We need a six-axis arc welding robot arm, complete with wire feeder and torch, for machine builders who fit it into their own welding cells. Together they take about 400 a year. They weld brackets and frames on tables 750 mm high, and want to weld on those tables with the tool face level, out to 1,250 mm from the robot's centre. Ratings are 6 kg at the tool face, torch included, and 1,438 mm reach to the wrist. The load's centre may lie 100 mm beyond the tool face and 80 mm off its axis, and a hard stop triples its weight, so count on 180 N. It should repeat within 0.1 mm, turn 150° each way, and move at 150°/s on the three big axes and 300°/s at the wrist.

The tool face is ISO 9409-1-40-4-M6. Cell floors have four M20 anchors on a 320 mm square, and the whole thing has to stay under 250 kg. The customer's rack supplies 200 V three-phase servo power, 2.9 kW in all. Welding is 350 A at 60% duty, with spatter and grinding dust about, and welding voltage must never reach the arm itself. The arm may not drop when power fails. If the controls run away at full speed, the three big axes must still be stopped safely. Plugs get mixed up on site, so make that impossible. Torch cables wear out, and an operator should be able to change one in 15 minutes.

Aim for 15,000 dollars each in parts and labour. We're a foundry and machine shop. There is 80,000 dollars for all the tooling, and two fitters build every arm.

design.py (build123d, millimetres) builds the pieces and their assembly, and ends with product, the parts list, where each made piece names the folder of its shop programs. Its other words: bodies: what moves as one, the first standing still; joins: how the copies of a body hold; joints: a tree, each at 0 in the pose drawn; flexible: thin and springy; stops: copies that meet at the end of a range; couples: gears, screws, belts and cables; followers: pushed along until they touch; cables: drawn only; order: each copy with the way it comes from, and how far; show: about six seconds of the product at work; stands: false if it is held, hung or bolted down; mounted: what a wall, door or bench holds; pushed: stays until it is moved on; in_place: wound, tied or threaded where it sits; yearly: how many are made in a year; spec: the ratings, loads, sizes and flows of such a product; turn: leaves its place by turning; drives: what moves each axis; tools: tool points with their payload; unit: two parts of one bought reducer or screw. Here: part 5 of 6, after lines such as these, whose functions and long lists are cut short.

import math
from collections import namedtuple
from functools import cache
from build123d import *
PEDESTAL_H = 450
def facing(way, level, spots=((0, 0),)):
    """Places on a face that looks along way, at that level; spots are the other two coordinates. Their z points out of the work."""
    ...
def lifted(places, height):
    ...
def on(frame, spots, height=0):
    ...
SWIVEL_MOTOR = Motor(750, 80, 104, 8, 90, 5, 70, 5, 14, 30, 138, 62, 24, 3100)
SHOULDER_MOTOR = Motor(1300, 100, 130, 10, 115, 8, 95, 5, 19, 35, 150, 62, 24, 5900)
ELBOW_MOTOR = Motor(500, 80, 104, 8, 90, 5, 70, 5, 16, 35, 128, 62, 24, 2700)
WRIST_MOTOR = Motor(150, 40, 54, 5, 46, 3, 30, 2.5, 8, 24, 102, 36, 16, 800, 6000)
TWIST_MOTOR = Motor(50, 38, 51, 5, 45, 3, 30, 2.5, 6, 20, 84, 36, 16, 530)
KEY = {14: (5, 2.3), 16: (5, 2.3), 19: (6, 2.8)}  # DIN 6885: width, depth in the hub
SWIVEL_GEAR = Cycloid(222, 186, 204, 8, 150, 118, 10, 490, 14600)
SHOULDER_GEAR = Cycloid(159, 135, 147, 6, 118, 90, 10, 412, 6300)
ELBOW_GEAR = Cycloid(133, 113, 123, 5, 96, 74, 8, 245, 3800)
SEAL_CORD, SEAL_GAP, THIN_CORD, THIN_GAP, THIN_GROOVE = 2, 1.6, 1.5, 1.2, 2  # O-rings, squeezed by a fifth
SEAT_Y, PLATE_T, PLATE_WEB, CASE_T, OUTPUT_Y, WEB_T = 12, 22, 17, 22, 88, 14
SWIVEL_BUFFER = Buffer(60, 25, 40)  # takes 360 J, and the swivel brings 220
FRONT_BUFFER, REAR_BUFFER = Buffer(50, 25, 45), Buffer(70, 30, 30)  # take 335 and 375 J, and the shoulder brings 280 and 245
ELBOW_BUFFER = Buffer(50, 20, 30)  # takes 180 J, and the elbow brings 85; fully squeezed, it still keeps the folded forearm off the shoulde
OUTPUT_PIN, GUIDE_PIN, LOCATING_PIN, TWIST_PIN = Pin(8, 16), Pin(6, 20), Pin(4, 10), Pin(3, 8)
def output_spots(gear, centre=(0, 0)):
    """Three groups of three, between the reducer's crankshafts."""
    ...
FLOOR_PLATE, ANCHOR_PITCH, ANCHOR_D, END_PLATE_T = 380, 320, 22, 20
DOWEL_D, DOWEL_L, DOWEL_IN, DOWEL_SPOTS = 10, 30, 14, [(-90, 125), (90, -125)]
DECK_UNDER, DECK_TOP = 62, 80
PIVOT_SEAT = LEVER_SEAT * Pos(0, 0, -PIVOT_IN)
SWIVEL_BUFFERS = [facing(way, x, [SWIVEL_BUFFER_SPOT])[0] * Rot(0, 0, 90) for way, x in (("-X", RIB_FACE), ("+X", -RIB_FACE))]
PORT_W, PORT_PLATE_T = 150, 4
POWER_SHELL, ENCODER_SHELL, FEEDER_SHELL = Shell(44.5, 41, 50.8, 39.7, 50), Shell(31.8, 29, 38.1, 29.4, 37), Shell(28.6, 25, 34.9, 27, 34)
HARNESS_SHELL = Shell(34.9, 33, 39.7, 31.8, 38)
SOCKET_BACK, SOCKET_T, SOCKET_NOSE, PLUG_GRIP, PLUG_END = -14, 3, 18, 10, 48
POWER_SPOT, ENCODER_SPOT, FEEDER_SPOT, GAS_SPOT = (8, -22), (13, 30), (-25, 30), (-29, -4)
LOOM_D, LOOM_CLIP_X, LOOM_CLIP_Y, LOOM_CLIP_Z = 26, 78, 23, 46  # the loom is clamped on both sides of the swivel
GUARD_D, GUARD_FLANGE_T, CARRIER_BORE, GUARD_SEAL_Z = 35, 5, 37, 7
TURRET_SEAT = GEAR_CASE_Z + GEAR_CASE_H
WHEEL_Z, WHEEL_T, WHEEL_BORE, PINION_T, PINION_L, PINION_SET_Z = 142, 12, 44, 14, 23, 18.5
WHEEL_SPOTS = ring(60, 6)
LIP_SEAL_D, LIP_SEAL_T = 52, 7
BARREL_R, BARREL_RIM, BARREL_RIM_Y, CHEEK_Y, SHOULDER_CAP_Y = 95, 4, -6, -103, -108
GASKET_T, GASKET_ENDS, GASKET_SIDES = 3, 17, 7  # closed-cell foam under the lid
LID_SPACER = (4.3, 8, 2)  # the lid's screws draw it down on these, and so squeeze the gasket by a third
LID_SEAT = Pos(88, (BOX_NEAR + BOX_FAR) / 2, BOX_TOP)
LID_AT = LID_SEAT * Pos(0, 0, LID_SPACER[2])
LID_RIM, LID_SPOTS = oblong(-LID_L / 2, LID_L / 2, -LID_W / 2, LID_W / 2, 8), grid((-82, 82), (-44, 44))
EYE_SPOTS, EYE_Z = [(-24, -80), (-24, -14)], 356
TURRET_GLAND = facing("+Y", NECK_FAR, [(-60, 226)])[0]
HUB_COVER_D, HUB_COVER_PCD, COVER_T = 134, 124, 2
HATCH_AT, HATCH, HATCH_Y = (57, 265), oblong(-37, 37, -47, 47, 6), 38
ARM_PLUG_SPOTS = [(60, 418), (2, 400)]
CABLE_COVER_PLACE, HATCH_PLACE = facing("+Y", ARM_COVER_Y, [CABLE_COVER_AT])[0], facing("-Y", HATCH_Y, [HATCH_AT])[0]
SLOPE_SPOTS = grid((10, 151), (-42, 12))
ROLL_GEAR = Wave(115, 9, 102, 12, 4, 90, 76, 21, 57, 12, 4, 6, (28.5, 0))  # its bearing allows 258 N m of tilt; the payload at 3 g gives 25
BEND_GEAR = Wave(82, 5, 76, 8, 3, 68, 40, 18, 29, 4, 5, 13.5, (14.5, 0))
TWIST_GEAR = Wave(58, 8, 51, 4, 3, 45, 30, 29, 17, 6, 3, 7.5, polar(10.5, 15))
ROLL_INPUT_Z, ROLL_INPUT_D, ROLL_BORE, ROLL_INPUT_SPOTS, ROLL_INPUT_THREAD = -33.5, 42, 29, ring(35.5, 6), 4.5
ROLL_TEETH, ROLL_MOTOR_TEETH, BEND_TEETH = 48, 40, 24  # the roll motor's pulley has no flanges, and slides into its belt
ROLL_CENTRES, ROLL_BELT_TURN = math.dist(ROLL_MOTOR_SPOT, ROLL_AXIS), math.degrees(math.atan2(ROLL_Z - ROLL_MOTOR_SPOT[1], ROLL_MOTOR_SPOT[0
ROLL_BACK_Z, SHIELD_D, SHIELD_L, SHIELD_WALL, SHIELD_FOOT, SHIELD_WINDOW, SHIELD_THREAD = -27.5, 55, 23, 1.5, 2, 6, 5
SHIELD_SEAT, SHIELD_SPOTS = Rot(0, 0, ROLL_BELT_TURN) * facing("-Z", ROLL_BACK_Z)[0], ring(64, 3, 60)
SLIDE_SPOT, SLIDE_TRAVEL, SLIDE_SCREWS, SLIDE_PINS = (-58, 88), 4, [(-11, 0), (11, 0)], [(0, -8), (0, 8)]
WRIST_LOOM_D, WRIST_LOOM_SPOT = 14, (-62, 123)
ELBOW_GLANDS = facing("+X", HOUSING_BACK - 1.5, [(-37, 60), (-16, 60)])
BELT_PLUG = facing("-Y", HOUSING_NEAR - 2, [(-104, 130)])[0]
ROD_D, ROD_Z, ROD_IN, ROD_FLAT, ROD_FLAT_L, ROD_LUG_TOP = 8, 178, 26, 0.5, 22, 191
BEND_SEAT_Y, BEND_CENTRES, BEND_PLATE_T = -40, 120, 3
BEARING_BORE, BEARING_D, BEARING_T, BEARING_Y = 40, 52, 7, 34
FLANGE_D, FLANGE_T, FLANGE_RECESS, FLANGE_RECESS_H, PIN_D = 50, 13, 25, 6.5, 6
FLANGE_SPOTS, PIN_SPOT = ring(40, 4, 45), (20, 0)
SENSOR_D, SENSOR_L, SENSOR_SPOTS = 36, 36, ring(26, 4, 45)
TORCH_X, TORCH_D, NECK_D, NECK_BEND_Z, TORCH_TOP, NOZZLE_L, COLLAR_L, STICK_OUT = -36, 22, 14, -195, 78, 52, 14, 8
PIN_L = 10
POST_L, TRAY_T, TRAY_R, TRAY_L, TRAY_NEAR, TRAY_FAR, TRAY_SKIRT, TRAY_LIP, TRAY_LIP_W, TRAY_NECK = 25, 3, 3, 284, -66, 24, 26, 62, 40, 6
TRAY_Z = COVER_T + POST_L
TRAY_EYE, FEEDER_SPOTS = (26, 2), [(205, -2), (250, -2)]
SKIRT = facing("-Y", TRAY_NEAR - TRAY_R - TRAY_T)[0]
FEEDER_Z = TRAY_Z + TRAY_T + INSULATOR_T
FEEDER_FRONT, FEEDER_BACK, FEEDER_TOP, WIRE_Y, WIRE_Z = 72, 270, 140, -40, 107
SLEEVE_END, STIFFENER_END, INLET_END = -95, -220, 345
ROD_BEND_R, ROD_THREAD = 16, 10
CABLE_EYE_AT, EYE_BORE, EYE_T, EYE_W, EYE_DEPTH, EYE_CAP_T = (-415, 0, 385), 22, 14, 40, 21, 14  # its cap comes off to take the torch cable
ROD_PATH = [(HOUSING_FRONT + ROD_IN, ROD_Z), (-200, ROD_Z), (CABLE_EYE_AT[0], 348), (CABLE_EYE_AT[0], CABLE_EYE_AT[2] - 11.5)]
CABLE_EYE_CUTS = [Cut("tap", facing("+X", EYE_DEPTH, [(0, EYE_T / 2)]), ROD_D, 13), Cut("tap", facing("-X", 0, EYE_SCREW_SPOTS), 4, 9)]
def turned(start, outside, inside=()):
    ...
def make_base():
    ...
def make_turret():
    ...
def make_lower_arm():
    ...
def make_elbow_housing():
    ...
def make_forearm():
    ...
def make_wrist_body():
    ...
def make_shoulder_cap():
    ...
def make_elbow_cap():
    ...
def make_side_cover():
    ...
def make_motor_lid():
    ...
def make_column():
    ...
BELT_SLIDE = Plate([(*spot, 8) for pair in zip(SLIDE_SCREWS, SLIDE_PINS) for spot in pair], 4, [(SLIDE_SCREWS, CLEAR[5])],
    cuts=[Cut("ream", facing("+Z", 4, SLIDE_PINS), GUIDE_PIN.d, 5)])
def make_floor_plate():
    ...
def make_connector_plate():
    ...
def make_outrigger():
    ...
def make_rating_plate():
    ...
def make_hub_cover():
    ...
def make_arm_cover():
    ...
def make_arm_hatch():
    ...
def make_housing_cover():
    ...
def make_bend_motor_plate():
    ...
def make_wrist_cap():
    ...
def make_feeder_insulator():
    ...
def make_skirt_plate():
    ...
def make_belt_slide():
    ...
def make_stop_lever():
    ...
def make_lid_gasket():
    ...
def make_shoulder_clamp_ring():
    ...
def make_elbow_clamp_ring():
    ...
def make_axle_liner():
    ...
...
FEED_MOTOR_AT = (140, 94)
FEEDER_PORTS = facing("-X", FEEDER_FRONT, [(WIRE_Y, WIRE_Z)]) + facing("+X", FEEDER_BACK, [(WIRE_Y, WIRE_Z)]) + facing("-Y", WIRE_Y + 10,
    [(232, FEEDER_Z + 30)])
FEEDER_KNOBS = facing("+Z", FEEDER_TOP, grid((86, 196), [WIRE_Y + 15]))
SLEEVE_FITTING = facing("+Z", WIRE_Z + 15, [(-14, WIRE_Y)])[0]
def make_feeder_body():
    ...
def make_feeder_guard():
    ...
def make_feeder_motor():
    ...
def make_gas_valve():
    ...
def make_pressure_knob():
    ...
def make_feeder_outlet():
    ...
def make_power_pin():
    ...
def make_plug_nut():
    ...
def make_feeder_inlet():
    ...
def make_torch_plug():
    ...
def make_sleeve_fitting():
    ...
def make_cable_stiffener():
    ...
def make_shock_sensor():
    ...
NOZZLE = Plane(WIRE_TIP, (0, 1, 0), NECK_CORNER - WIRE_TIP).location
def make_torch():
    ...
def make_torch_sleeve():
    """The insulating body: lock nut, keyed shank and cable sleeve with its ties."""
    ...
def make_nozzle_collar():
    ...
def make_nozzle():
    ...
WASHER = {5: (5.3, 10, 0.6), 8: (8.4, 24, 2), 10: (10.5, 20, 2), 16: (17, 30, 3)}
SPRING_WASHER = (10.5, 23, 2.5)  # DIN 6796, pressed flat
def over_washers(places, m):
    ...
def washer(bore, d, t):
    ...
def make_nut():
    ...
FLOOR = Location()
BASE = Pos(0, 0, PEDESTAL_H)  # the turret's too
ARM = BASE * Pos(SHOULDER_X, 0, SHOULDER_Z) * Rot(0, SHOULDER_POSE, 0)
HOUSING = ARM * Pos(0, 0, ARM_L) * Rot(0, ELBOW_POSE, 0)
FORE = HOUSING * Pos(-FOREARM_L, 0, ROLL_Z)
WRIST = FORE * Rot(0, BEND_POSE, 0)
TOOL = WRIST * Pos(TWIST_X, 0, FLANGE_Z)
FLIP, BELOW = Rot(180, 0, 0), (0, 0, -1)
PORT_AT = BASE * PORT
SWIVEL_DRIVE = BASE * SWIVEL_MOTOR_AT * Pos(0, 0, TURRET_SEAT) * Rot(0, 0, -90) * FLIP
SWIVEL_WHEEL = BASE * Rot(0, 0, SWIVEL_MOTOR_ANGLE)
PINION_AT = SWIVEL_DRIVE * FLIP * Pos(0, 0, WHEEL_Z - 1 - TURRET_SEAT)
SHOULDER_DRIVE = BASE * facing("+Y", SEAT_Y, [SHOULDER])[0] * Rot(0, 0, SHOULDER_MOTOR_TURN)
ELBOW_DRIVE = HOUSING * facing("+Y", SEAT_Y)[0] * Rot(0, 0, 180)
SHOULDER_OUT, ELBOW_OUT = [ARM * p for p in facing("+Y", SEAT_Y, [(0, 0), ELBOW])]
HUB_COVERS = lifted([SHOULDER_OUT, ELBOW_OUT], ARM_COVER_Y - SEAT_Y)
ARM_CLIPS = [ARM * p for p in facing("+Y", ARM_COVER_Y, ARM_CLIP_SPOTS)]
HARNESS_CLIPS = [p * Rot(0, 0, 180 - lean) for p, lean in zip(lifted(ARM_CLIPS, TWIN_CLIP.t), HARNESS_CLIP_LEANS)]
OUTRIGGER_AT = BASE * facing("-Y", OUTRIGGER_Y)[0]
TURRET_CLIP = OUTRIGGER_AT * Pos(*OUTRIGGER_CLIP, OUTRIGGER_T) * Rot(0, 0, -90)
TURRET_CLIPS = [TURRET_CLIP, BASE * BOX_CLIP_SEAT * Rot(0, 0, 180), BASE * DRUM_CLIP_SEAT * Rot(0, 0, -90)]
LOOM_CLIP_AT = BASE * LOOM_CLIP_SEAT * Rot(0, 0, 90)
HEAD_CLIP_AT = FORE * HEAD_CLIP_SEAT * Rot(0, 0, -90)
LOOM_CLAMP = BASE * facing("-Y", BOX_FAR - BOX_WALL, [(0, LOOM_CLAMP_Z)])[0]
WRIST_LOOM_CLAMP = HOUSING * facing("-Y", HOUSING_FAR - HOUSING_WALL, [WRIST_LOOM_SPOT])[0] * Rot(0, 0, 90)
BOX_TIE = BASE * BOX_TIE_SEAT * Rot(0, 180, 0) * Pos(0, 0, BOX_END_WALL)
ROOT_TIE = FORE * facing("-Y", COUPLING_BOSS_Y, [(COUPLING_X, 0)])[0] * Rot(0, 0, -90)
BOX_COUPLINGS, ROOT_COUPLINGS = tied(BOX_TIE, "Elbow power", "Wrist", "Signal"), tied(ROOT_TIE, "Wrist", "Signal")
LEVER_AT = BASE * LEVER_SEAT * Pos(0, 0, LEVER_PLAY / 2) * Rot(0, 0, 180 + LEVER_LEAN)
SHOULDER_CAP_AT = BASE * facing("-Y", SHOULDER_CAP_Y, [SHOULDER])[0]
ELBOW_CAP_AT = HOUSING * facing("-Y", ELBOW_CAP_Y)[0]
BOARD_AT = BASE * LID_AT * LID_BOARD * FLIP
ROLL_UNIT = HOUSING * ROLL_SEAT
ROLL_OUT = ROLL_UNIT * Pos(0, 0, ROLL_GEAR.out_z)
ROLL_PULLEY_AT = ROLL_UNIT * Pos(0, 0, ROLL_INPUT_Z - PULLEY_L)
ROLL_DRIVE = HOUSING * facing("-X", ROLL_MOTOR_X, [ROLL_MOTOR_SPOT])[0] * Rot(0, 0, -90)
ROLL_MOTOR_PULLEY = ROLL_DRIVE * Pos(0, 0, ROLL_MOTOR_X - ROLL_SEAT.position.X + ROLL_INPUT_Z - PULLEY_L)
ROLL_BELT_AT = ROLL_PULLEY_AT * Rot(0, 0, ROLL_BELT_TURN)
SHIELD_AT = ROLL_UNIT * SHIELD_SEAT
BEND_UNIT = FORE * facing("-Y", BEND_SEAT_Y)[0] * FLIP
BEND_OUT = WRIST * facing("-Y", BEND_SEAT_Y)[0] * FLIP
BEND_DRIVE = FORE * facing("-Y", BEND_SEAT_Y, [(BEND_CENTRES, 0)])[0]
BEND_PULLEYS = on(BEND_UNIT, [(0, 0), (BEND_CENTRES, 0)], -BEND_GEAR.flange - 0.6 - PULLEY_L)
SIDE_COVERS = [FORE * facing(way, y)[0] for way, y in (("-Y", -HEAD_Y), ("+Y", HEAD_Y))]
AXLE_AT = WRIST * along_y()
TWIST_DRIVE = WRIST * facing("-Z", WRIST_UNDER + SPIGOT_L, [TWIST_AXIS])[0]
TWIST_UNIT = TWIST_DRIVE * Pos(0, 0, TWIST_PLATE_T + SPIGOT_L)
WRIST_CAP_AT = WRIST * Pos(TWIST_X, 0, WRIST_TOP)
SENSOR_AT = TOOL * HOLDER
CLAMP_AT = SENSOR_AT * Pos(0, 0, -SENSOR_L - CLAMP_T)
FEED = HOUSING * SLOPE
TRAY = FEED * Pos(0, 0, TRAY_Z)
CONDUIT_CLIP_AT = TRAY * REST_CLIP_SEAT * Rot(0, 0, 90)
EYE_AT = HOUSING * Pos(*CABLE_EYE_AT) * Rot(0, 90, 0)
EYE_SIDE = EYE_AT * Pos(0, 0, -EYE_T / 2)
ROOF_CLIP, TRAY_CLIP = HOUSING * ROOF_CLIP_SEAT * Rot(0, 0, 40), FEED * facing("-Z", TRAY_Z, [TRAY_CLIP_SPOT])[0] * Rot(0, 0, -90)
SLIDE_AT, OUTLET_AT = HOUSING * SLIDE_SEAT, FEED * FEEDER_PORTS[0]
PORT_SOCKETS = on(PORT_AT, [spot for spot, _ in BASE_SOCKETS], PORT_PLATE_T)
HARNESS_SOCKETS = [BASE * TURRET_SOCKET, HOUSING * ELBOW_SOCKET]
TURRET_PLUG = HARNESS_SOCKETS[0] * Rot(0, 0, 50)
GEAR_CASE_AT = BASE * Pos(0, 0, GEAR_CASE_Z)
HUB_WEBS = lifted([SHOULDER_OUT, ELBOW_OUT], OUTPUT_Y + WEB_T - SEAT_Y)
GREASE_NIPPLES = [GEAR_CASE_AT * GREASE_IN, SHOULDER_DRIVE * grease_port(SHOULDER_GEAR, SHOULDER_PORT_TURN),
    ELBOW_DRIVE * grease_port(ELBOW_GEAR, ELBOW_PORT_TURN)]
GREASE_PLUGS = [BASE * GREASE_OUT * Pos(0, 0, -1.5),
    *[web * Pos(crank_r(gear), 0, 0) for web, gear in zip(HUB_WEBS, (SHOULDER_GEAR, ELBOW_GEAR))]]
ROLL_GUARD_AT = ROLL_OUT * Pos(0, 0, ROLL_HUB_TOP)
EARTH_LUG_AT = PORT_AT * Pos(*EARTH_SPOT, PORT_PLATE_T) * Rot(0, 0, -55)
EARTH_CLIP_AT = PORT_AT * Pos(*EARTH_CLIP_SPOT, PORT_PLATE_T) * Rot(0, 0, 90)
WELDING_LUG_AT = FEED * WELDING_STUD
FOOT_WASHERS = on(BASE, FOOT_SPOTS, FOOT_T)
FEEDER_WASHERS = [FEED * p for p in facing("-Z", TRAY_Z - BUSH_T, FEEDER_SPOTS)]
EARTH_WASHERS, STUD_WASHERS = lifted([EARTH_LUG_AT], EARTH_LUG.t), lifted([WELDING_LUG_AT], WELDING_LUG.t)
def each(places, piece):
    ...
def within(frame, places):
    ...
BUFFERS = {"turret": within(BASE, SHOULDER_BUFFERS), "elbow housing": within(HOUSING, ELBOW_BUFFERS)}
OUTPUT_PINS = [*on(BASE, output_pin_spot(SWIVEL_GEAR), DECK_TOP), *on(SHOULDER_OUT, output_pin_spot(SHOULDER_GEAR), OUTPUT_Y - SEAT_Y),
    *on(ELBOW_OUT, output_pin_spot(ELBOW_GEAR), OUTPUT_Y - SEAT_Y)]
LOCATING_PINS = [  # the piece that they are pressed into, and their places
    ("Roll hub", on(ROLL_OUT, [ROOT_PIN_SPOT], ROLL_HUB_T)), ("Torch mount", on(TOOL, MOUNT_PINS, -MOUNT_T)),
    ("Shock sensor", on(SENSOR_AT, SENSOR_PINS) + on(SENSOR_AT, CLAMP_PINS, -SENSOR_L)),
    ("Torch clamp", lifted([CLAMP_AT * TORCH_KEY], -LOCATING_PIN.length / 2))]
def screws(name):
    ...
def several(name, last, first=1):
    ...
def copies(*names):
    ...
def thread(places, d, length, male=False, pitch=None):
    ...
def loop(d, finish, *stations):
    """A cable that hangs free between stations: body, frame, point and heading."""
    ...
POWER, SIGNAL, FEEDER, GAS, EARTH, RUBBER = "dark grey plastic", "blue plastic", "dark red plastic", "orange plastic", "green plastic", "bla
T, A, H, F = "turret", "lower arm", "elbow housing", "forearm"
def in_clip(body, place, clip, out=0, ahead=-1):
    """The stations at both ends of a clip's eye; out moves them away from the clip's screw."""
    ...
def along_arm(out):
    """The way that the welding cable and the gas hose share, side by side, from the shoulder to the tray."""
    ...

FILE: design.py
def outer_cables():
    torch_cable = [(H, FEED, (STIFFENER_END, WIRE_Y, WIRE_Z), (-1, 0, 0)), (H, EYE_AT, (0, -2, 0), (0, 0, -1)),
        (H, HOUSING, (-520, 22, 340), (-1, 0.3, -1)), (F, FORE, (126, 98, 80), (-1, 0.2, -0.95)),
        ("wrist", FORE, (-72, 118, -28), (-1, -0.17, 0.1)), ("tool", SENSOR_AT, (TORCH_X, 0, TORCH_TOP), (0, 0, -1))]
    return [
        # The harness and the welding cable cross the lower arm's plane only where that arm never comes, and hang free at its axes.
        loop(20, RUBBER, (T, TURRET_PLUG, (PLUG_END, 0, ANGLE_PLUG_Z), (1, 0, 0)), (T, BASE, (-181, 82, 154), (-0.25, 1, 0)),
            (T, BASE, (-229, 160, 192), (-0.5, 0.7, 1)), (T, BASE, (-227, 183, 271), (0.4, 0, 1)), (A, ARM, (6, 164, 0), (0.15, -0.15, 1)),
            *in_clip(A, HARNESS_CLIPS[0], HARNESS_CLIP, ahead=1), (A, ARM, (50, 144, 275), (0, 0, 1)),
            *in_clip(A, HARNESS_CLIPS[1], HARNESS_CLIP, ahead=1), (A, ARM, (-28, 208, 492), (-0.3, 0.9, 0.3)),
            (H, HOUSING, (-72, 296, 33), (-0.5, 0.2, 0.9)), (H, HOUSING, (-118, 238, 127), (-0.15, -0.9, 0.4)),
            (H, HARNESS_SOCKETS[1], (0, 0, PLUG_END), (0, 0, -1))),
        # The welding cable's bight lies loose on the floor, and the turret draws on it.
        loop(15, RUBBER, ("base", FLOOR, (520, -150, 8), (0, -1, 0)), ("base", FLOOR, (410, -400, 8), (-1, 0, 0)),
            ("base", FLOOR, (300, -230, 8), (0, 1, 0)), ("base", FLOOR, (290, -110, 130), (0, 0, 1)), (T, BASE, (324, -123, 220), (0, 0, 1)),
            *in_clip(T, TURRET_CLIP, CABLE_CLIP), (T, BASE, (179, -117, 211), (-0.45, 0.5, -0.75)), *in_clip(T, TURRET_CLIPS[1], CABLE_CLIP, ahead=1),
            *in_clip(T, TURRET_CLIPS[2], CABLE_CLIP), (T, BASE, (-160, 140, 280), (-0.2, 0, 1)), *along_arm(-3),
            (H, FEED, (290, -24, 12), (1, 0, 0)), (H, FEED, (341, -18, 65), (0, 0.2, 1)), (H, WELDING_LUG_AT, lug_mouth(WELDING_LUG), (-1, 0, 0))),
        loop(6, GAS, (T, BASE * TURRET_GLAND, (0, 0, 20), (0, 0, 1)), (T, BASE, (-100, 132, 230), (-0.9, 0.4, 0.2)),
            (T, BASE, (-149, 140, 282), (-0.2, 0, 1)), *along_arm(7.5), (H, FEED, (290, -20, -3), (0.8, 0.6, 0)), (H, FEED, (323, -2, 20), (0, 0.1, 1)),
            *[(H, FEED, (FEEDER_BACK + run, -1.5, FEEDER_Z + 5), (-1, 0, 0)) for run in (30, 0)]),
        loop(5, RUBBER, (H, FEED, (FEED_MOTOR_AT[0] + 43, -5, FEED_MOTOR_AT[1]), (1, 0, 0)), (H, FEED, (222, -5, FEEDER_Z + 10), (0, 0, -1))),
        loop(14, RUBBER, *torch_cable),
        loop(4, RUBBER, (H, FEED, (FEEDER_FRONT, 4, FEEDER_Z + 5), (-1, 0, 0)), (H, FEED, (28, -22, 44), (-1, -0.1, 0)),
            (H, FEED, (-78, -24, 56), (-0.8, 0, 0.6)), (H, FEED, (-112, WIRE_Y + 15, WIRE_Z - 4), (-1, 0, 0.2)),
            *[(body, Pos(0, 9, 0) * frame, p, heading) for body, frame, p, heading in torch_cable[1:-1]],
            ("tool", SENSOR_AT, (TORCH_X - 7, 10, TORCH_TOP), (0, 0.1, -1)),
            ("tool", SENSOR_AT, (-10, 34, 6), (0.5, 0, -1)), ("tool", SENSOR_AT, (0, SENSOR_D / 2, -14), (0, -1, 0))),
        loop(6, RUBBER, (H, FEED * SLEEVE_FITTING, (-14, 0, 18), (-1, 0, 0)), (H, FEED, (-112, WIRE_Y, WIRE_Z + 11), (-0.7, 0, -0.7))),
        loop(4, RUBBER, (H, FEED, (250, WIRE_Y - 4, FEEDER_Z + 30), (1, 0, 0)), (H, FEED, (266, WIRE_Y - 4, FEEDER_Z + 10), (0, 0, -1))),
        loop(10, RUBBER, (H, FEED, (INLET_END, WIRE_Y, WIRE_Z), (1, 0, 0)), *in_clip(H, CONDUIT_CLIP_AT, CONDUIT_CLIP),
            ("base", FLOOR, (628, -40, 606), (0.35, 0, -1)), ("base", FLOOR, (800, -40, 385), (1, 0, -0.7))),
        *[loop(d, RUBBER, ("base", place, (PLUG_END, 0, ANGLE_PLUG_Z), (1, 0, 0)), ("base", FLOOR, (250, y - 40, 200), (0, -0.2, -1)),
            ("base", FLOOR, (400, y - 100, d / 2 + 1), (1, -0.2, 0))) for d, place, y in zip((20, 12), PORT_SOCKETS, (-22, 20))],
        loop(9, RUBBER, ("base", PORT_SOCKETS[2], (0, 0, PLUG_END), (0, 0, 1)), ("base", BASE, (274, 40, 90), (0.4, 0, -1)),
            ("base", FLOOR, (264, -8, 200), (0, -0.2, -1)), ("base", FLOOR, (400, -66, 5.5), (1, -0.2, 0))),
        loop(6, GAS, ("base", PORT_AT, (*GAS_SPOT, 24), (0, 0, 1)), ("base", BASE, (225, -4, 140), (1, 0, 0)), ("base", BASE, (290, 0, 75), (0.3, 0, -1)),
            ("base", FLOOR, (272, -42, 200), (0, -0.2, -1)), ("base", FLOOR, (400, -100, 4), (1, -0.2, 0))),
        loop(5, EARTH, ("base", EARTH_LUG_AT, lug_mouth(EARTH_LUG), (1, 0, 0)), ("base", PORT_AT, (0, -53, 10), (1, 0.1, 0)),
            *in_clip("base", EARTH_CLIP_AT, EARTH_CLIP), ("base", FLOOR, (240, -84, 200), (0, -0.2, -1)), ("base", FLOOR, (400, -142, 3), (1, -0.2, 0))),
    ]


if __name__ == "__main__":
    assembly = Compound(children=[
        FLOOR * make_floor_plate(),  # Floor plate-1
        Pos(0, 0, END_PLATE_T) * make_column(),  # Column-1
        Pos(0, 0, PEDESTAL_H - END_PLATE_T) * make_top_plate(),  # Top plate-1
        BASE * make_base(),  # Base-1
        *each(on(BASE, DOWEL_SPOTS, -DOWEL_IN), turned(0, [(DOWEL_D, DOWEL_L)])),  # Foot dowel
        *each(FOOT_WASHERS, washer(*WASHER[16])),  # Foot washer
        PORT_AT * make_connector_plate(),  # Connector plate-1
        PORT_SOCKETS[0] * flange_socket(POWER_SHELL),  # Base socket-1
        PORT_SOCKETS[0] * cable_plug(POWER_SHELL, angled=True),  # Base plug-1
        PORT_SOCKETS[1] * flange_socket(ENCODER_SHELL),  # Encoder socket-1
        PORT_SOCKETS[1] * cable_plug(ENCODER_SHELL, angled=True),  # Encoder plug-1
        PORT_SOCKETS[2] * flange_socket(FEEDER_SHELL),  # Feeder socket-1
        PORT_SOCKETS[2] * cable_plug(FEEDER_SHELL),  # Feeder plug-1
        LOOM_CLIP_AT * cable_clip(LOOM_CLIP),  # Loom clip-1
        LOOM_CLAMP * loom_clamp(LOOM_D),  # Loom clamp-1
        BOX_TIE * tie_mount(len(BOX_COUPLINGS)),  # Turret tie mount-1
        BOX_COUPLINGS["Elbow power"] * line_socket("Elbow power"),  # Elbow power socket-1
        BOX_COUPLINGS["Elbow power"] * line_plug("Elbow power"),  # Elbow power plug-1
        LEVER_AT * make_stop_lever(),  # Stop lever-1
        BASE * PIVOT_SEAT * make_shoulder_screw(),  # Shoulder screw-1
        *each(within(BASE, SWIVEL_BUFFERS), stop_buffer(SWIVEL_BUFFER)),  # Swivel buffer
        *dowels(OUTPUT_PINS, OUTPUT_PIN),  # Output pin
        *dowels([p for _, places in LOCATING_PINS for p in places], LOCATING_PIN),  # Locating pin
        EARTH_LUG_AT * cable_lug(EARTH_LUG),  # Earth lug-1
        EARTH_CLIP_AT * cable_clip(EARTH_CLIP),  # Earth cable clamp-1
        EARTH_WASHERS[0] * washer(*WASHER[5]),  # Earth lock washer-1
        *each(on(PORT_AT, [GAS_SPOT], PORT_PLATE_T) + within(HOUSING, ELBOW_GLANDS) + [BASE * TURRET_GLAND], gland(12, 7, 15, 21, 6.2)),  # Small gland
        BASE * Pos(0, 0, DECK_UNDER) * make_swivel_guard_tube(),  # Swivel guard tube-1
        BASE * Pos(0, 0, DECK_UNDER + GUARD_SEAL_Z + THIN_GROOVE / 2) * o_ring("Guard tube"),  # Guard tube O-ring-1
        BASE * Pos(0, 0, DECK_TOP - SEAL_GAP / 2) * o_ring("Swivel output"),  # Swivel output O-ring-1
        BASE * make_swivel_reducer_carrier(),  # Swivel reducer carrier-1
        BASE * make_swivel_reducer_case(),  # Swivel reducer case-1
        SWIVEL_WHEEL * make_swivel_reducer_input(),  # Swivel reducer input-1
        SWIVEL_WHEEL * Pos(0, 0, WHEEL_Z) * make_centre_gear(),  # Centre gear-1
        PINION_AT * make_pinion(),  # Pinion-1
        GEAR_CASE_AT * make_gear_case(),  # Gear case-1
        GEAR_CASE_AT * Pos(0, 0, 8 - SEAL_GAP / 2) * o_ring("Swivel"),  # Swivel O-ring-1
        BASE * Pos(0, 0, TURRET_SEAT - LIP_SEAL_T - 1) * make_lip_seal(),  # Lip seal-1
        SWIVEL_DRIVE * servo_case(SWIVEL_MOTOR),  # Swivel motor-1
        SWIVEL_DRIVE * servo_rotor(SWIVEL_MOTOR),  # Swivel rotor-1
        SWIVEL_DRIVE * servo_encoder(SWIVEL_MOTOR),  # Swivel encoder-1
        BASE * make_turret(),  # Turret-1
        BASE * LID_AT * make_motor_lid(),  # Motor lid-1
        BASE * LID_SEAT * Pos(0, 0, (LID_SPACER[2] - GASKET_T) / 2) * make_lid_gasket(),  # Lid gasket-1
        *each(on(BASE * LID_SEAT, LID_SPOTS), washer(*LID_SPACER)),  # Lid spacer
        BOARD_AT * make_encoder_board(),  # Encoder board-1
        OUTRIGGER_AT * make_outrigger(),  # Outrigger-1
        BASE * facing("-Y", CHEEK_Y)[0] * make_rating_plate(),  # Rating plate-1
        *each(on(BASE, EYE_SPOTS, EYE_Z), eye_bolt(10, 17, 25, 45, 25)),  # Lifting eye
        *each(TURRET_CLIPS, cable_clip(CABLE_CLIP)),  # Cable clip
        *each([*ARM_CLIPS, ROOF_CLIP, TRAY_CLIP], cable_clip(TWIN_CLIP)),  # Twin clip
        *each(HARNESS_CLIPS, cable_clip(HARNESS_CLIP)),  # Harness clip
        HARNESS_SOCKETS[0] * flange_socket(HARNESS_SHELL),  # Turret socket-1
        HARNESS_SOCKETS[1] * flange_socket(HARNESS_SHELL),  # Harness socket-1
        TURRET_PLUG * cable_plug(HARNESS_SHELL, angled=True),  # Harness angle plug-1
        HARNESS_SOCKETS[1] * cable_plug(HARNESS_SHELL),  # Harness plug-1
        BUFFERS["turret"][0] * stop_buffer(FRONT_BUFFER),  # Front buffer-1
        BUFFERS["turret"][1] * stop_buffer(REAR_BUFFER),  # Rear buffer-1
        *each(BUFFERS["elbow housing"], stop_buffer(ELBOW_BUFFER)),  # Stop buffer
        SHOULDER_DRIVE * servo_case(SHOULDER_MOTOR),  # Shoulder motor-1
        SHOULDER_DRIVE * servo_rotor(SHOULDER_MOTOR),  # Shoulder rotor-1
        SHOULDER_DRIVE * servo_encoder(SHOULDER_MOTOR),  # Shoulder encoder-1
        SHOULDER_DRIVE * make_shoulder_motor_plate(),  # Shoulder motor plate-1
        SHOULDER_DRIVE * cycloid_input(SHOULDER_MOTOR),  # Shoulder input gear-1
        SHOULDER_DRIVE * Pos(0, 0, PLATE_WEB + SEAL_GAP / 2) * o_ring("Shoulder"),  # Shoulder O-ring-1
        SHOULDER_OUT * Pos(0, 0, OUTPUT_Y - SEAT_Y + SEAL_GAP / 2) * o_ring("Shoulder output"),  # Shoulder output O-ring-1
        SHOULDER_DRIVE * cycloid_case(SHOULDER_GEAR),  # Shoulder reducer case-1
        SHOULDER_OUT * cycloid_output(SHOULDER_GEAR),  # Shoulder reducer output-1
        SHOULDER_CAP_AT * make_shoulder_cap(),  # Shoulder cap-1
        ELBOW_DRIVE * servo_case(ELBOW_MOTOR),  # Elbow motor-1
        ELBOW_DRIVE * servo_rotor(ELBOW_MOTOR),  # Elbow rotor-1
        ELBOW_DRIVE * servo_encoder(ELBOW_MOTOR),  # Elbow encoder-1
        ELBOW_DRIVE * make_elbow_motor_plate(),  # Elbow motor plate-1
        ELBOW_DRIVE * cycloid_input(ELBOW_MOTOR),  # Elbow input gear-1
        ELBOW_DRIVE * Pos(0, 0, PLATE_WEB + SEAL_GAP / 2) * o_ring("Elbow"),  # Elbow O-ring-1
        ELBOW_OUT * Pos(0, 0, OUTPUT_Y - SEAT_Y + SEAL_GAP / 2) * o_ring("Elbow output"),  # Elbow output O-ring-1
        ELBOW_DRIVE * cycloid_case(ELBOW_GEAR),  # Elbow reducer case-1
        ELBOW_OUT * cycloid_output(ELBOW_GEAR),  # Elbow reducer output-1

        ELBOW_CAP_AT * make_elbow_cap(),  # Elbow cap-1
        SHOULDER_DRIVE * Pos(0, 0, THIN_GAP / 2) * o_ring("Large pilot"),  # Large pilot O-ring-1
        *each(lifted([SWIVEL_DRIVE, ELBOW_DRIVE], THIN_GAP / 2), o_ring("Small pilot")),  # Small pilot O-ring
        *each(GREASE_NIPPLES, make_grease_nipple()),  # Grease nipple
        *each(GREASE_PLUGS, make_grease_plug()),  # Grease plug
        ARM * make_lower_arm(),  # Lower arm-1
        *each(HUB_COVERS, make_hub_cover()),  # Hub cover
        ARM * CABLE_COVER_PLACE * make_arm_cover(),  # Arm cover-1
        ARM * HATCH_PLACE * make_arm_hatch(),  # Arm hatch-1
        HUB_WEBS[0] * make_shoulder_clamp_ring(),  # Shoulder clamp ring-1
        HUB_WEBS[1] * make_elbow_clamp_ring(),  # Elbow clamp ring-1
        *each(within(ARM, facing("-Y", HATCH_Y, ARM_PLUG_SPOTS)) + [HOUSING * BELT_PLUG], make_screw_plug()),  # Screw plug
        HOUSING * make_elbow_housing(),  # Elbow housing-1
        ROLL_UNIT * make_roll_reducer_case(),  # Roll reducer case-1
        ROLL_UNIT * make_roll_reducer_output(),  # Roll reducer output-1
        ROLL_UNIT * make_roll_reducer_input(),  # Roll reducer input-1
        ROLL_PULLEY_AT * make_roll_pulley(),  # Roll pulley-1
        SHIELD_AT * make_pulley_shield(),  # Pulley shield-1
        ROLL_DRIVE * servo_case(WRIST_MOTOR),  # Roll motor-1
        ROLL_DRIVE * servo_rotor(WRIST_MOTOR),  # Roll rotor-1
        ROLL_DRIVE * servo_encoder(WRIST_MOTOR),  # Roll encoder-1
        HOUSING * make_roll_motor_bracket(),  # Roll motor bracket-1
        SLIDE_AT * make_belt_slide(),  # Belt slide-1
        *dowels(on(SLIDE_AT, SLIDE_PINS, BELT_SLIDE.t - GUIDE_PIN.length / 2), GUIDE_PIN),  # Guide pin
        WRIST_LOOM_CLAMP * loom_clamp(WRIST_LOOM_D),  # Wrist loom clamp-1
        ROLL_MOTOR_PULLEY * hub_pulley(ROLL_MOTOR_TEETH, flanged=False),  # Roll motor pulley-1
        ROLL_BELT_AT * belt(ROLL_TEETH, ROLL_MOTOR_TEETH, ROLL_CENTRES),  # Roll belt-1
        ROLL_OUT * make_roll_hub(),  # Roll hub-1
        ROLL_OUT * Pos(*ROLL_GEAR.pin) * make_diamond_pin(),  # Diamond pin-1
        ROLL_GUARD_AT * make_roll_guard_tube(),  # Roll guard tube-1
        FORE * make_forearm(),  # Forearm-1
        ROOT_TIE * tie_mount(len(ROOT_COUPLINGS)),  # Forearm tie mount-1
        *each([BOX_COUPLINGS["Wrist"], ROOT_COUPLINGS["Wrist"]], line_socket("Wrist")),  # Wrist socket
        *each([BOX_COUPLINGS["Wrist"], ROOT_COUPLINGS["Wrist"]], line_plug("Wrist")),  # Wrist plug
        *each([BOX_COUPLINGS["Signal"], ROOT_COUPLINGS["Signal"]], line_socket("Signal")),  # Signal socket
        *each([BOX_COUPLINGS["Signal"], ROOT_COUPLINGS["Signal"]], line_plug("Signal")),  # Signal plug
        HEAD_CLIP_AT * cable_clip(HEAD_CLIP),  # Head clip-1
        *each(SIDE_COVERS, make_side_cover()),  # Side cover
        BEND_DRIVE * servo_case(WRIST_MOTOR),  # Bend motor-1
        BEND_DRIVE * servo_rotor(WRIST_MOTOR),  # Bend rotor-1
        BEND_DRIVE * servo_encoder(WRIST_MOTOR),  # Bend encoder-1
        BEND_DRIVE * make_bend_motor_plate(),  # Bend motor plate-1
        *each(BEND_PULLEYS, hub_pulley(BEND_TEETH)),  # Bend pulley
        BEND_PULLEYS[0] * belt(BEND_TEETH, BEND_TEETH, BEND_CENTRES),  # Bend belt-1
        BEND_UNIT * make_bend_reducer_case(),  # Bend reducer case-1
        BEND_OUT * make_bend_reducer_output(),  # Bend reducer output-1
        BEND_OUT * Pos(*BEND_GEAR.pin, BEND_GEAR.out_z) * make_diamond_pin(),  # Diamond pin-2
        BEND_UNIT * make_bend_reducer_input(),  # Bend reducer input-1
        AXLE_AT * make_fork_bearing_outer_ring(),  # Fork bearing outer ring-1
        AXLE_AT * make_fork_bearing_inner_ring(),  # Fork bearing inner ring-1
        AXLE_AT * make_stub_axle(),  # Stub axle-1
        AXLE_AT * make_axle_liner(),  # Axle liner-1
        AXLE_AT * Pos(0, 0, BEARING_Y + BEARING_T) * make_circlip(),  # Circlip-1
        WRIST * make_wrist_body(),  # Wrist body-1
        WRIST_CAP_AT * make_wrist_cap(),  # Wrist cap-1
        TWIST_DRIVE * servo_case(TWIST_MOTOR),  # Twist motor-1
        TWIST_DRIVE * servo_rotor(TWIST_MOTOR),  # Twist rotor-1
        TWIST_DRIVE * servo_encoder(TWIST_MOTOR),  # Twist encoder-1
        TWIST_DRIVE * make_twist_motor_plate(),  # Twist motor plate-1
        TWIST_UNIT * make_twist_reducer_case(),  # Twist reducer case-1
        TWIST_UNIT * make_twist_reducer_output(),  # Twist reducer output-1
        TWIST_UNIT * make_twist_wave_generator(),  # Twist wave generator-1
        *dowels(on(TWIST_UNIT, [TWIST_GEAR.pin], TWIST_GEAR.out_z), TWIST_PIN),  # Twist pin
        TOOL * make_tool_flange(),  # Tool flange-1
        TOOL * Pos(*PIN_SPOT, -PIN_L / 2) * turned(0, [(PIN_D, PIN_L)]),  # Flange pin-1
        TOOL * make_torch_mount(),  # Torch mount-1
        TOOL * make_angle_bracket(),  # Angle bracket-1
        SENSOR_AT * make_shock_sensor(),  # Shock sensor-1
        CLAMP_AT * make_torch_clamp(),  # Torch clamp-1
        CLAMP_AT * make_clamp_cap(),  # Clamp cap-1
        SENSOR_AT * make_torch(),  # Torch-1
        SENSOR_AT * make_torch_sleeve(),  # Torch sleeve-1
        SENSOR_AT * NOZZLE * make_nozzle_collar(),  # Nozzle collar-1
        SENSOR_AT * make_nozzle(),  # Nozzle-1
        FEED * make_housing_cover(),  # Housing cover-1
        *each(on(FEED, SLOPE_SPOTS, COVER_T), make_tray_post()),  # Tray post
        TRAY * make_feeder_tray(),  # Feeder tray-1
        TRAY * SKIRT * make_skirt_plate(),  # Skirt plate-1
        TRAY * make_conduit_rest(),  # Conduit rest-1
        CONDUIT_CLIP_AT * cable_clip(CONDUIT_CLIP),  # Conduit clip-1
        FEED * Pos(0, 0, TRAY_Z + TRAY_T) * make_feeder_insulator(),  # Feeder insulator-1
        FEED * Pos(*TRAY_EYE, TRAY_Z + TRAY_T) * eye_bolt(8, 13, 20, 36, 20),  # Tray eye-1
        FEED * Pos(*TRAY_EYE, TRAY_Z) * FLIP * make_nut(),  # Nut-1
        *each(on(FEED, FEEDER_SPOTS, TRAY_Z), make_insulating_bush()),  # Insulating bush
        *each(FEEDER_WASHERS, washer(*WASHER[8])),  # Feeder washer
        WELDING_LUG_AT * cable_lug(WELDING_LUG),  # Welding lug-1
        STUD_WASHERS[0] * washer(*WASHER[10]),  # Stud washer-1
        over_washers(STUD_WASHERS, 10)[0] * washer(*SPRING_WASHER),  # Stud lock washer-1
        FEED * make_feeder_body(),  # Feeder body-1
        FEED * make_feeder_guard(),  # Feeder guard-1
        FEED * make_feeder_motor(),  # Feeder motor-1
        FEED * make_torch_plug(),  # Torch plug-1
        FEED * make_cable_stiffener(),  # Cable stiffener-1
        OUTLET_AT * make_feeder_outlet(),  # Feeder outlet-1
        OUTLET_AT * make_power_pin(),  # Power pin-1
        OUTLET_AT * make_plug_nut(),  # Plug nut-1
        FEED * SLEEVE_FITTING * make_sleeve_fitting(),  # Sleeve fitting-1
        FEED * FEEDER_PORTS[1] * make_feeder_inlet(),  # Feeder inlet-1
        FEED * FEEDER_PORTS[2] * make_gas_valve(),  # Gas valve-1
        *each(within(FEED, FEEDER_KNOBS), make_pressure_knob()),  # Pressure knob
        HOUSING * make_support_rod(),  # Support rod-1
        EYE_SIDE * make_cable_eye(),  # Cable eye-1
        EYE_SIDE * make_eye_cap(),  # Eye cap-1
        EYE_AT * make_eye_grommet(),  # Eye grommet-1
        *screws("Button screw M3x6"),  # Button screw M3x6
        *screws("Button screw M3x8"),  # Button screw M3x8
        *screws("Button screw M3x10"),  # Button screw M3x10
        *screws("Button screw M3x12"),  # Button screw M3x12
        *screws("Button screw M3x16"),  # Button screw M3x16
        *screws("Button screw M4x10"),  # Button screw M4x10
        *screws("Button screw M4x12"),  # Button screw M4x12
        *screws("Button screw M4x14"),  # Button screw M4x14
        *screws("Button screw M4x20"),  # Button screw M4x20
        *screws("Button screw M5x10"),  # Button screw M5x10
        *screws("Button screw M5x12"),  # Button screw M5x12
        *screws("Button screw M5x16"),  # Button screw M5x16
        *screws("Button screw M5x20"),  # Button screw M5x20
        *screws("Button screw M6x8"),  # Button screw M6x8
        *screws("Button screw M6x12"),  # Button screw M6x12
        *screws("Button screw M6x16"),  # Button screw M6x16
        *screws("Button screw M6x40"),  # Button screw M6x40
        *screws("Cap screw M3x8"),  # Cap screw M3x8
        *screws("Cap screw M3x10"),  # Cap screw M3x10
        *screws("Cap screw M3x25"),  # Cap screw M3x25
        *screws("Cap screw M4x12"),  # Cap screw M4x12
        *screws("Cap screw M4x16"),  # Cap screw M4x16
        *screws("Cap screw M4x20"),  # Cap screw M4x20
        *screws("Cap screw M4x35"),  # Cap screw M4x35
        *screws("Cap screw M5x14"),  # Cap screw M5x14
        *screws("Cap screw M5x16"),  # Cap screw M5x16
        *screws("Cap screw M5x20"),  # Cap screw M5x20
        *screws("Cap screw M5x30"),  # Cap screw M5x30
        *screws("Cap screw M5x35"),  # Cap screw M5x35
        *screws("Cap screw M5x45"),  # Cap screw M5x45
        *screws("Cap screw M5x55"),  # Cap screw M5x55
        *screws("Cap screw M5x80"),  # Cap screw M5x80
        *screws("Cap screw M6x16"),  # Cap screw M6x16
        *screws("Cap screw M6x20"),  # Cap screw M6x20
        *screws("Cap screw M6x22"),  # Cap screw M6x22
        *screws("Cap screw M6x55"),  # Cap screw M6x55
        *screws("Cap screw M8x20"),  # Cap screw M8x20
        *screws("Cap screw M8x25"),  # Cap screw M8x25
        *screws("Cap screw M8x30"),  # Cap screw M8x30
        *screws("Cap screw M8x35"),  # Cap screw M8x35
        *screws("Cap screw M8x75"),  # Cap screw M8x75
        *screws("Cap screw M10x20"),  # Cap screw M10x20
        *screws("Cap screw M10x35"),  # Cap screw M10x35
        *screws("Cap screw M16x45"),  # Cap screw M16x45
        *screws("Set screw M3x4"),  # Set screw M3x4
        *screws("Set screw M4x4"),  # Set screw M4x4
        *screws("Set screw M4x5"),  # Set screw M4x5
        *screws("Set screw M6x12"),  # Set screw M6x12
        *screws("Cone screw M8x16"),  # Cone screw M8x16
    ])

TORCH = ("Torch", "Torch sleeve", "Nozzle collar", "Nozzle")
TORCH_PLUG = ("Torch plug", "Power pin", "Plug nut", "Sleeve fitting", "Cable stiffener")
BODIES = {
    "base": copies("Floor plate", "Column", "Top plate", "Base", *several("Foot dowel", 2), *several("Foot washer", 4), "Connector plate", "Base socket",
        "Base plug", "Encoder socket", "Encoder plug", "Feeder socket", "Feeder plug", "Earth lug", "Earth cable clamp", "Earth lock washer",
        "Small gland-1", "Loom clip", "Swivel guard tube", "Guard tube O-ring", "Swivel output O-ring", "Swivel reducer carrier", "Output pin-1",
        "Shoulder screw", *several("Swivel buffer", 2), "Grease plug-1"),
    "stop lever": copies("Stop lever"),
    "turret": copies("Swivel reducer case", "Gear case", "Swivel O-ring", "Lip seal", "Swivel motor", "Swivel encoder", "Turret", "Motor lid",
        "Encoder board", "Outrigger", "Rating plate", *several("Lifting eye", 2), *several("Cable clip", 3), "Loom clamp-1", "Small gland-4",
        "Turret socket", "Harness angle plug", "Front buffer", "Rear buffer", "Shoulder motor", "Shoulder encoder", "Shoulder motor plate",
        "Shoulder O-ring", "Shoulder reducer case", "Shoulder cap", "Large pilot O-ring", "Small pilot O-ring-1", *several("Grease nipple", 2),
        "Lid gasket", *several("Lid spacer", 4), "Turret tie mount", *[f"{name} {half}" for name in BOX_COUPLINGS for half in ("socket", "plug")]),
    "swivel input": copies("Swivel reducer input", "Centre gear"),
    "swivel rotor": copies("Pinion", "Swivel rotor"),
    "lower arm": copies(*several("Twin clip", 2), *several("Harness clip", 2), "Shoulder output O-ring", "Shoulder reducer output", "Elbow output O-ring",
        "Elbow reducer output", *several("Output pin", 3, 2), "Shoulder clamp ring", "Elbow clamp ring", *several("Grease plug", 3, 2), "Lower arm",
        *several("Hub cover", 2), "Arm cover", "Arm hatch", *several("Screw plug", 2)),
    "shoulder rotor": copies("Shoulder rotor", "Shoulder input gear"),
    "elbow housing": copies(*several("Small gland", 3, 2), "Harness socket", "Harness plug", *several("Stop buffer", 2), "Elbow motor",
        "Elbow encoder", "Elbow motor plate", "Grease nipple-3", "Elbow O-ring", "Elbow reducer case", "Elbow cap", "Small pilot O-ring-2", "Screw plug-3",
        "Elbow housing", "Roll reducer case", "Roll motor", "Roll encoder", "Roll motor bracket", "Belt slide", *several("Guide pin", 2), "Roll belt",
        "Wrist loom clamp", "Housing cover", *several("Tray post", 4), "Feeder tray", "Skirt plate", "Feeder insulator", "Tray eye", "Nut",
        *several("Twin clip", 4, 3), *several("Insulating bush", 2), *several("Feeder washer", 2), "Welding lug", "Stud washer", "Stud lock washer",
        "Feeder body", "Feeder guard", "Feeder motor", *TORCH_PLUG, "Feeder outlet", "Feeder inlet", "Gas valve", *several("Pressure knob", 2),
        "Support rod", "Cable eye", "Eye cap", "Eye grommet", "Pulley shield", "Conduit rest", "Conduit clip"),
    "elbow rotor": copies("Elbow rotor", "Elbow input gear"),
    "forearm": copies("Roll reducer output", "Roll hub", "Roll guard tube", "Diamond pin-1", "Locating pin-1", "Forearm", "Forearm tie mount",
        "Head clip", *several("Side cover", 2), "Bend motor", "Bend encoder", "Bend motor plate", "Bend belt", "Bend reducer case",
        "Fork bearing outer ring", *[f"{name} {half}-2" for name in ROOT_COUPLINGS for half in ("socket", "plug")]),
    "roll input": copies("Roll reducer input", "Roll pulley"),
    "roll rotor": copies("Roll rotor", "Roll motor pulley"),
    "bend rotor": copies("Bend rotor", "Bend pulley-2"),
    "bend input": copies("Bend pulley-1", "Bend reducer input"),
    "wrist": copies("Bend reducer output", "Diamond pin-2", "Fork bearing inner ring", "Stub axle", "Axle liner", "Circlip", "Wrist body", "Wrist cap",
        "Twist motor", "Twist encoder", "Twist motor plate", "Twist reducer case"),
    "twist rotor": copies("Twist rotor", "Twist wave generator"),
    "tool": copies("Twist reducer output", "Twist pin", "Tool flange", "Flange pin", "Torch mount", "Angle bracket", "Shock sensor", "Torch clamp",
        "Clamp cap", *several("Locating pin", 8, 2), *TORCH),
}
DARK, WHITE, NAVY = "#3b3d40 paint", "#dcdcd6 paint", "#23272f paint"
IRON, CAST_ALU, SHEET_ALU, BAR_ALU, MILD, C45, CASE_STEEL, PHENOLIC = (
    "cast iron", "aluminium A356", "aluminium 5052-H32", "aluminium 6061-T6", "mild steel S235", "steel C45", "case-hardening steel 16MnCr5",
    "phenolic laminate")


def made(name, material, finish, **more):
    return {name: {"folder": name.lower().replace(" ", "_"), "material": material, "finish": finish, **more}}


def unit(sold_as, *parts):
    """The parts of one bought unit: name, material, finish, grams and threads."""
    return {name: {"bought": sold_as, "material": material, "finish": finish, "grams": round(grams, 1),
        **({"threads": threads[0]} if threads and threads[0] else {})} for name, material, finish, grams, *threads in parts}


def servo(axis, motor):
    end_thread = thread(facing("+Z", motor.shaft_l), 5, 15) if motor.shaft in KEY else []
    return unit(f"AC servo motor 200 V {motor.watts} W, 3000 rpm rated and {motor.rpm} at most, flange {motor.square}, with 24 V spring brake, "
                f"thermal protector, shaft seal and 17-bit absolute encoder ({axis.lower()})",
                (f"{axis} motor", "steel", "black paint", 0.72 * motor.grams),
                (f"{axis} rotor", "steel", "bright steel", 0.23 * motor.grams, end_thread),
                (f"{axis} encoder", "PBT-GF30", "dark red plastic", 0.05 * motor.grams))


def cycloid(axis, gear):
    return unit(f"two-stage cycloidal reducer 121 to 1, {gear.rated} N m, with angular-contact main bearings, lip seal and input gear",
                (f"{axis} reducer case", "alloy steel", "grey steel", 0.37 * gear.grams), (f"{axis} input gear", "alloy steel", "bright steel", 160),
                (f"{axis} reducer output", "alloy steel", "bright steel", 0.62 * gear.grams,
                    thread(facing("+Z", OUTPUT_Y - SEAT_Y, output_spots(gear)), gear.out_screw, 19)))


def strain_wave(axis, gear, sold_as, grams, wave_generator, threads=(), case_threads=()):
    cut = wave_output_threads(gear)
    return unit(f"strain wave reducer, {sold_as}, with crossed roller output bearing, dowel hole and seals",
        (f"{axis} reducer case", "alloy steel", "bright steel", 0.6 * grams, case_threads),
                (f"{axis} reducer output", "bearing steel", "bright steel", 0.28 * grams, thread(cut.places, cut.size, cut.depth)),
                (wave_generator, "alloy steel", "bright steel", 0.12 * grams, threads))


def urethane(name, buffer, fixing="counterbored for M6 over a moulded-in steel washer", threads=()):
    return unit(f"urethane stop block {buffer.length} x {buffer.width} x {buffer.t}, Shore 95 A, {fixing}",
        (name, "rubber", RUBBER, 0.0012 * math.prod(buffer), threads))


def stud(d, length):
    return thread([FLOOR], d, length, True)


def plug(name, shell, sold_as, grams):
    return unit(f"keyed cable plug with strain relief {sold_as}",
        (name, "aluminium", "black paint", grams, thread(facing("-Z", SOCKET_NOSE - PLUG_GRIP), shell.nose, PLUG_GRIP, False, 1.4)))


def socket(name, shell, sold_as, grams):
    return unit(f"keyed flange socket {sold_as}",
        (name, "aluminium", "nickel", grams, thread(facing("+Z", SOCKET_NOSE), shell.nose, PLUG_GRIP, True, 1.4)))


def connector(name, shell, sold_as, grams):
    return plug(f"{name} plug", shell, sold_as, 2 * grams) | socket(f"{name} socket", shell, sold_as, grams)


def drive(joint, rated, peak, speed):
    return {"joint": joint, "by": copies(f"{joint.title()} motor", f"{joint.title()} rotor"), "rated": rated, "peak": peak, "speed": speed, "brake": True}


def move(seconds, angles, **more):
    return {"move": dict(zip(("swivel", "shoulder", "elbow", "roll", "bend", "twist"), angles)), "seconds": seconds, **more}


product = {
    "name": "Six-axis arc welding robot",
    "yearly": 400,
    "pieces": {
        **made("Floor plate", MILD, NAVY), **made("Column", MILD, NAVY), **made("Top plate", MILD, NAVY),
        **made("Base", IRON, DARK), **made("Connector plate", MILD, "zinc steel"), **made("Swivel guard tube", C45, "blackened steel"),
        **made("Gear case", IRON, "blackened steel"), **made("Centre gear", CASE_STEEL, "steel"), **made("Pinion", CASE_STEEL, "steel"),
        **made("Turret", IRON, DARK), **made("Motor lid", CAST_ALU, DARK), **made("Encoder board", "FR4", "green plastic"),
        **made("Outrigger", MILD, "black paint"), **made("Rating plate", SHEET_ALU, "aluminium"),
        **made("Shoulder motor plate", C45, "blackened steel"), **made("Shoulder cap", CAST_ALU, DARK),
        **made("Lower arm", CAST_ALU, WHITE), **made("Hub cover", SHEET_ALU, WHITE), **made("Arm cover", MILD, WHITE),
        **made("Arm hatch", SHEET_ALU, WHITE),
        **made("Elbow housing", CAST_ALU, WHITE), **made("Elbow motor plate", C45, "blackened steel"), **made("Elbow cap", CAST_ALU, WHITE),
        **made("Housing cover", SHEET_ALU, WHITE),
        **made("Roll motor bracket", MILD, "zinc steel"), **made("Roll hub", C45, "nickel"), **made("Roll guard tube", BAR_ALU, "aluminium"),
        **made("Forearm", CAST_ALU, WHITE), **made("Side cover", CAST_ALU, WHITE), **made("Bend motor plate", MILD, "zinc steel"),
        **made("Stub axle", C45, "blackened steel"),
        **made("Wrist body", CAST_ALU, WHITE), **made("Wrist cap", SHEET_ALU, WHITE), **made("Twist motor plate", BAR_ALU, WHITE),
        **made("Tool flange", C45, "nickel"),
        **made("Torch mount", BAR_ALU, "aluminium"), **made("Angle bracket", BAR_ALU, "aluminium"), **made("Torch clamp", BAR_ALU, "aluminium"),
        **made("Clamp cap", BAR_ALU, "aluminium"),
        **made("Tray post", BAR_ALU, "aluminium"), **made("Feeder tray", MILD, WHITE), **made("Feeder insulator", PHENOLIC, "#30241c plastic"),
        **made("Insulating bush", PHENOLIC, "#30241c plastic"),
        **made("Support rod", "alloy steel 42CrMo4", "blackened steel",
            threads=thread(facing("+Z", ROD_PATH[-1][1], [CABLE_EYE_AT[:2]]), ROD_D, ROD_THREAD, True)),
        **made("Cable eye", BAR_ALU, "aluminium", threads=thread(CABLE_EYE_CUTS[0].places, ROD_D, ROD_THREAD)),
        **made("Eye cap", BAR_ALU, "aluminium"), **made("Skirt plate", SHEET_ALU, WHITE), **made("Stop lever", C45, "blackened steel"),
        **made("Shoulder clamp ring", C45, "blackened steel"), **made("Elbow clamp ring", C45, "blackened steel"),
        **made("Belt slide", MILD, "zinc steel"), **made("Axle liner", "acetal (POM)", "white plastic"),
        **made("Pulley shield", BAR_ALU, "aluminium"), **made("Lid gasket", "foam", RUBBER), **made("Conduit rest", MILD, WHITE),
        **servo("Swivel", SWIVEL_MOTOR), **servo("Shoulder", SHOULDER_MOTOR), **servo("Elbow", ELBOW_MOTOR), **servo("Roll", WRIST_MOTOR),
        **servo("Bend", WRIST_MOTOR), **servo("Twist", TWIST_MOTOR),
        **unit("hollow two-stage cycloidal reducer 32.54 to 1, 490 N m, with angular-contact main bearings and lip seal",
            ("Swivel reducer case", "alloy steel", "grey steel", 0.38 * SWIVEL_GEAR.grams),
               ("Swivel reducer carrier", "alloy steel", "bright steel", 0.59 * SWIVEL_GEAR.grams,
                   thread(facing("-Z", DECK_TOP, output_spots(SWIVEL_GEAR)), 10, 20)),
               ("Swivel reducer input", "alloy steel", "bright steel", 0.03 * SWIVEL_GEAR.grams, thread(facing("+Z", WHEEL_Z, WHEEL_SPOTS), 4, 8))),
        **cycloid("Shoulder", SHOULDER_GEAR), **cycloid("Elbow", ELBOW_GEAR),
        **strain_wave("Roll", ROLL_GEAR, "hollow unit 25, 80 to 1, 63 N m, bore 29", 2030, "Roll reducer input",
            thread(facing("-Z", ROLL_INPUT_Z, ROLL_INPUT_SPOTS), 3, ROLL_INPUT_THREAD), thread(on(SHIELD_SEAT, SHIELD_SPOTS), 3, SHIELD_THREAD)),
        **strain_wave("Bend", BEND_GEAR, "flat unit 20 with input shaft, 80 to 1, 24 N m, 51 N m peak", 680, "Bend reducer input"),
        **strain_wave("Twist", TWIST_GEAR, "mini unit 14, 50 to 1, 5.4 N m", 330, "Twist wave generator", thread(facing("+X", 7, [(0, -3)]), 3, 4)),
        **unit("hubless timing pulley HTD 3M, 48 teeth, 9 mm belt, bored 29, recessed and drilled to order",
            ("Roll pulley", "aluminium 6061", "aluminium", 33)),
        **unit("timing pulley HTD 3M without flanges, 40 teeth, 9 mm belt, hub 16, bore 8",
            ("Roll motor pulley", "aluminium 6061", "aluminium", 36, thread(PULLEY_THREADS, 4, 4))),
        **unit("flanged timing pulley HTD 3M, 24 teeth, 9 mm belt, hub 16, bore 8",
            ("Bend pulley", "aluminium 6061", "aluminium", 14, thread(PULLEY_THREADS, 4, 4))),
        "Roll belt": {"bought": "timing belt HTD 3M, 9 wide, endless, 237 long", "material": "rubber", "finish": RUBBER, "grams": 5, "flexible": True},
        "Bend belt": {"bought": "timing belt HTD 3M, 9 wide, endless, 312 long", "material": "rubber", "finish": RUBBER, "grams": 6, "flexible": True},
        **unit("deep-groove ball bearing 6808-2RS, 40 x 52 x 7", ("Fork bearing outer ring", "bearing steel", "ground steel", 17),
            ("Fork bearing inner ring", "bearing steel", "ground steel", 16)),
        "Circlip": {"bought": "external circlip DIN471 40 x 1.75", "material": "spring steel", "finish": "blackened steel", "grams": 6, "flexible": True},
        **unit("rotary shaft seal 35 x 52 x 7, type A, nbr", ("Lip seal", "rubber NBR", RUBBER, 16)),
        **{f"{name} O-ring": {"bought": f"ORING {bore:g}x{cord:g}", "material": "rubber NBR"} for name, (bore, cord) in O_RINGS.items()},
        **unit("grease nipple M6, DIN 71412 A, straight", ("Grease nipple", "steel", "zinc steel", 3.1, stud(6, 5.5))),
        **unit("taper screw plug DIN906 M12x1.5, steel, hexagon socket 6", ("Grease plug", "steel", "blackened steel", 6.9, stud(12, 10))),
        **unit("bare ring terminal 6 mm2, M5", ("Earth lug", "copper", "tin", 2.2)),
        **unit("compression cable lug DIN46235 70 mm2, M10", ("Welding lug", "copper", "tin", 60)),
        **connector("Base", POWER_SHELL, "MIL-DTL-5015 28-21, 37 contacts size 16, 500 V 13 A", 90),
        **connector("Encoder", ENCODER_SHELL, "MIL-DTL-5015 20-29, 17 contacts size 16, 500 V 13 A", 45),
        **connector("Feeder", FEEDER_SHELL, "MIL-DTL-5015 18-1, 10 contacts size 16, 200 V 13 A", 35),
        # The elbow's pair has its inserts in position W and the turret's in the normal one, so that neither plug fits the other's socket
        **connector("Harness", HARNESS_SHELL, "MIL-DTL-26482 22-55, insert position W, 55 contacts size 20, 600 V 7.5 A", 45),
        **socket("Turret socket", HARNESS_SHELL, "MIL-DTL-26482 22-55, normal insert position, 55 contacts size 20, 600 V 7.5 A", 45),
        **plug("Harness angle plug", HARNESS_SHELL,
            "MIL-DTL-26482 22-55, normal insert position, with a right-angle back shell, 55 contacts size 20, 600 V 7.5 A", 130),
        **unit("nylon gland M12 x 1.5 for a tapped wall, cable 3.5 to 7 mm, IP68", ("Small gland", "PA6", "black plastic", 4, stud(12, 7))),
        **{name: {"bought": f"cushioned steel cable clip DIN3016, {clip.bore} mm, band 15 wide, M6", "material": "steel", "finish": "zinc steel",
            "grams": clip.bore / 2 + 6} for name, clip in
            (("Cable clip", CABLE_CLIP), ("Harness clip", HARNESS_CLIP), ("Twin clip", TWIN_CLIP), ("Loom clip", LOOM_CLIP))},
        **unit("nylon cable clip, 10 mm, M4", ("Head clip", "PA6", "black plastic", 0.9)),
        **unit("hinged nylon cable clamp, 26 mm, with an M5 nut in its foot", ("Loom clamp", "PA6", "black plastic", 7, thread(facing("-Z", 0), 5, 9))),
        **unit("hinged nylon cable clamp, 14 mm, with an M5 nut in its foot",
            ("Wrist loom clamp", "PA6", "black plastic", 5, thread(facing("-Z", 0), 5, 9))),
